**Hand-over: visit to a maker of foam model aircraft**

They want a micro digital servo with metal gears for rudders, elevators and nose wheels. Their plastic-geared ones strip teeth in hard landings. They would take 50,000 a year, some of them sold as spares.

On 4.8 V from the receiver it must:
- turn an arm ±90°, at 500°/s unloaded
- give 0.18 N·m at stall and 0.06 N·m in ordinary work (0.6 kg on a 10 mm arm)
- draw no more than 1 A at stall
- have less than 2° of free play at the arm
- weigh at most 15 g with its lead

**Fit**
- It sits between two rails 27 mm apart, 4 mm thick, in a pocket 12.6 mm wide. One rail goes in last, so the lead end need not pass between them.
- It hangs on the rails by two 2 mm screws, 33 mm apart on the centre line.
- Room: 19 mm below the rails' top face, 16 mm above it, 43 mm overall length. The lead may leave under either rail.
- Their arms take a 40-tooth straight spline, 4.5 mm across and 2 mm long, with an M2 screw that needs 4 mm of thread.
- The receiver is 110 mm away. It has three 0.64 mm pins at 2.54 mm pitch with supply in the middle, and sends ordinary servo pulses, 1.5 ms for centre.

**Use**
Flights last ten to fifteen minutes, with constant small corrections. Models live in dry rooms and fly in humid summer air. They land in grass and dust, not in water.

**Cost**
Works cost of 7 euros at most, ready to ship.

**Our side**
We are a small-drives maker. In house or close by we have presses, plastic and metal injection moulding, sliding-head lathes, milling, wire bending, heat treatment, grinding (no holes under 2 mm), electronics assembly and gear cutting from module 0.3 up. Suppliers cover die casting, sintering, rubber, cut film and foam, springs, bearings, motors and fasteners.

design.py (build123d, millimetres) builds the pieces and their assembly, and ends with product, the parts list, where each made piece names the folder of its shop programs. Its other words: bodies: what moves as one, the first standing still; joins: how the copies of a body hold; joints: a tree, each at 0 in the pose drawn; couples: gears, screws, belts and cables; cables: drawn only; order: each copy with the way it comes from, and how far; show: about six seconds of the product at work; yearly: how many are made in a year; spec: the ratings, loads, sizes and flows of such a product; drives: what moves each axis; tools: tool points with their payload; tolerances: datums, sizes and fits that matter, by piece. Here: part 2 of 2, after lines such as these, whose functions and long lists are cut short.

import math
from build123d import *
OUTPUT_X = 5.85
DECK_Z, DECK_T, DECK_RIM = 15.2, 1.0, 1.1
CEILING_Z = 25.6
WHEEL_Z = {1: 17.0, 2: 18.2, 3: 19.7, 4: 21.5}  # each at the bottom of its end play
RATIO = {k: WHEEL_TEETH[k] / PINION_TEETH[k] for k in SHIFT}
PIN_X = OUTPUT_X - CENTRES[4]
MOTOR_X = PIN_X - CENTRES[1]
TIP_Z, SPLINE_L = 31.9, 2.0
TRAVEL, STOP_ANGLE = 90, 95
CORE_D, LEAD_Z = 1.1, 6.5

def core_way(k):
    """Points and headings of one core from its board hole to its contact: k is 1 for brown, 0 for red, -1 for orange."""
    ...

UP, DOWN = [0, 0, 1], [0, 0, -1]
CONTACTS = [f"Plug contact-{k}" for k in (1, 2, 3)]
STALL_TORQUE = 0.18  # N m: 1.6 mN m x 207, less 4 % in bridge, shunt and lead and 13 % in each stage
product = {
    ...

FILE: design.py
    "joins": [
        ["First wheel-1", "First pinion-1", "press"], ["Second wheel-1", "Second pinion-1", "press"], ["Third wheel-1", "Third pinion-1", "press"],
        ["Motor pinion-1", "Motor rotor-1", "press"], ["Deck bush-1", "Deck-1", "press"],
        ["Middle pin-1", "Deck-1", "press"], ["Bearing outer ring-1", "Cover-1", "press"],
        ["Motor stator-1", "Deck-1", "glue"], ["Potentiometer-1", "Deck-1", "snap"],
        ["Board-1", "Motor end cap-1", "solder"], ["Board-1", "Potentiometer-1", "solder"],
        # Pad and label are self-adhesive; the glue is their own coat
        ["Pad-1", "Case-1", "glue"], ["Label-1", "Cover-1", "glue"],
    ],
    "joints": [
        # The range is the controller's; the dog meets the lugs 5 degrees further on, 10 before the potentiometer's ends.
        {"name": "output", "type": "hinge", "on": "case", "moves": "output", "at": [OUTPUT_X, 0, CEILING_Z], "axis": UP, "range": [-TRAVEL, TRAVEL]},
        {"name": "third cluster", "type": "hinge", "on": "case", "moves": "third cluster", "at": [PIN_X, 0, WHEEL_Z[3]], "axis": UP},
        {"name": "second cluster", "type": "hinge", "on": "case", "moves": "second cluster", "at": [OUTPUT_X, 0, WHEEL_Z[2]], "axis": UP},
        {"name": "first cluster", "type": "hinge", "on": "case", "moves": "first cluster", "at": [PIN_X, 0, WHEEL_Z[1]], "axis": UP},
        {"name": "rotor", "type": "hinge", "on": "case", "moves": "rotor", "at": [MOTOR_X, 0, DECK_Z], "axis": UP},
    ],
    "couples": [
        {"follows": "third cluster", "drive": "output", "ratio": -RATIO[4], "between": ["Third pinion-1", "Output gear-1"]},
        {"follows": "second cluster", "drive": "third cluster", "ratio": -RATIO[3], "between": ["Second pinion-1", "Third wheel-1"]},
        {"follows": "first cluster", "drive": "second cluster", "ratio": -RATIO[2], "between": ["First pinion-1", "Second wheel-1"]},
        {"follows": "rotor", "drive": "first cluster", "ratio": -RATIO[1], "between": ["Motor pinion-1", "First wheel-1"]},
    ],
    "drives": [{"joint": "output", "by": ["Motor stator-1", "Motor rotor-1"], "rated": 0.06, "peak": STALL_TORQUE, "speed": 500, "brake": False}],
    # The payload hangs on a 10 mm arm and asks 0.059 N m; no arm is sold with the servo, so it stands on the spline
    "tools": [{"on": "Output gear-1", "at": [OUTPUT_X, 0, TIP_Z], "payload_kg": 0.6}],
    # Supply: 4.8 V (6 V at most), 1 A at stall, from the receiver through the plug (3 A) and the red and brown cores (26 AWG) to J1.
    # Logic rail: 3.3 V, 10 mA, from regulator U2; it feeds controller U1 and the potentiometer.
    # Motor: held to 0.97 A by U1, which reads a shunt at the bridge's foot and cuts a lasting stall back further.
    # It is fed from the H-bridge Q1 to Q4 (2.9 A) with its
    # drivers Q5 and Q6; the low sides brake it. Its two tabs are soldered in the board at M1.
    # Potentiometer: its three legs are soldered in the board at RV1; the wiper goes to the converter of U1.
    # Command: pulses on the orange core, through R1 to U1. There is no holding brake, fan or stop button; the bridge opens when the pulses cease.
    "cables": [{"d": CORE_D, "finish": f"{colour} plastic", "through": core_way(k)} for k, colour in ((1, "#7d3a2c"), (0, "#e8190f"), (-1, "#f9790a"))],
    # Cluster 2 rests on the bush's neck until the output's spindle is passed through it.
    # Plug, band and strain relief go onto the lead before it is soldered to the board, and each gear is greased as it goes in
    "order": [
        {"group": "motor", "steps": [{"put": ["Motor stator-1", "Motor rotor-1", "Motor end cap-1"]}, {"put": ["Motor pinion-1"], "from": UP, "travel": 5}]},
        {"group": "drive unit", "steps": [
            {"put": ["Deck-1"]},
            {"put": ["Deck bush-1"], "from": UP, "travel": 5},
            {"put": ["Middle pin-1"], "from": UP, "travel": 5},
            {"put": ["@motor"], "from": DOWN, "travel": 10},
            {"put": ["Potentiometer-1", "Potentiometer shaft-1"], "from": DOWN, "travel": 18},
            {"put": ["Board-1"], "from": DOWN, "travel": 5},
            {"put": ["Strain relief-1"], "from": DOWN, "travel": 8},
        ]},
        *[{"group": f"{name.lower()} cluster", "steps": [{"put": [f"{name} pinion-1"]}, {"put": [f"{name} wheel-1"], "from": DOWN, "travel": 4}]} for name in ("First", "Second", "Third")],
        {"group": "top", "steps": [{"put": ["Cover-1"]}, {"put": ["Bearing inner ring-1", "Bearing outer ring-1"], "from": DOWN, "travel": 12}]},
        {"put": ["Case-1"]},
        {"put": ["Pad-1"], "from": UP, "travel": 20},
        {"put": ["@drive unit"], "from": UP, "travel": 20},
        {"put": ["Thrust shim-1"], "from": UP, "travel": 14},
        {"put": ["@first cluster"], "from": UP, "travel": 14},
        {"put": ["@second cluster"], "from": UP, "travel": 14},
        {"put": ["@third cluster"], "from": UP, "travel": 12},
        {"put": ["Output gear-1"], "from": UP, "travel": 18},
        {"put": ["Thrust shim-2"], "from": UP, "travel": 10},
        {"put": ["@top"], "from": UP, "travel": 18},
        {"put": [f"Case screw-{k}" for k in (1, 2, 3, 4)], "from": UP, "travel": 18},
        {"put": ["Label-1"], "from": UP, "travel": 10},
        {"put": ["Marker band-1"], "from": UP, "travel": 10},
        {"put": ["Plug housing-1", *CONTACTS], "from": UP, "travel": 10},
    ],
    "show": [
        {"move": {"output": TRAVEL}, "seconds": 1.2}, {"move": {"output": -TRAVEL}, "seconds": 2}, {"move": {"output": 0}, "seconds": 1.2},
        {"move": {"output": 40}, "seconds": 0.5}, {"move": {"output": -40}, "seconds": 0.7}, {"move": {"output": 0}, "seconds": 0.5},
    ],
    "spec": {"grams": 14, "volts": 4.8, "watts": 4.8, "loads": [{"joint": "output", "newton_metres": STALL_TORQUE}]},
}
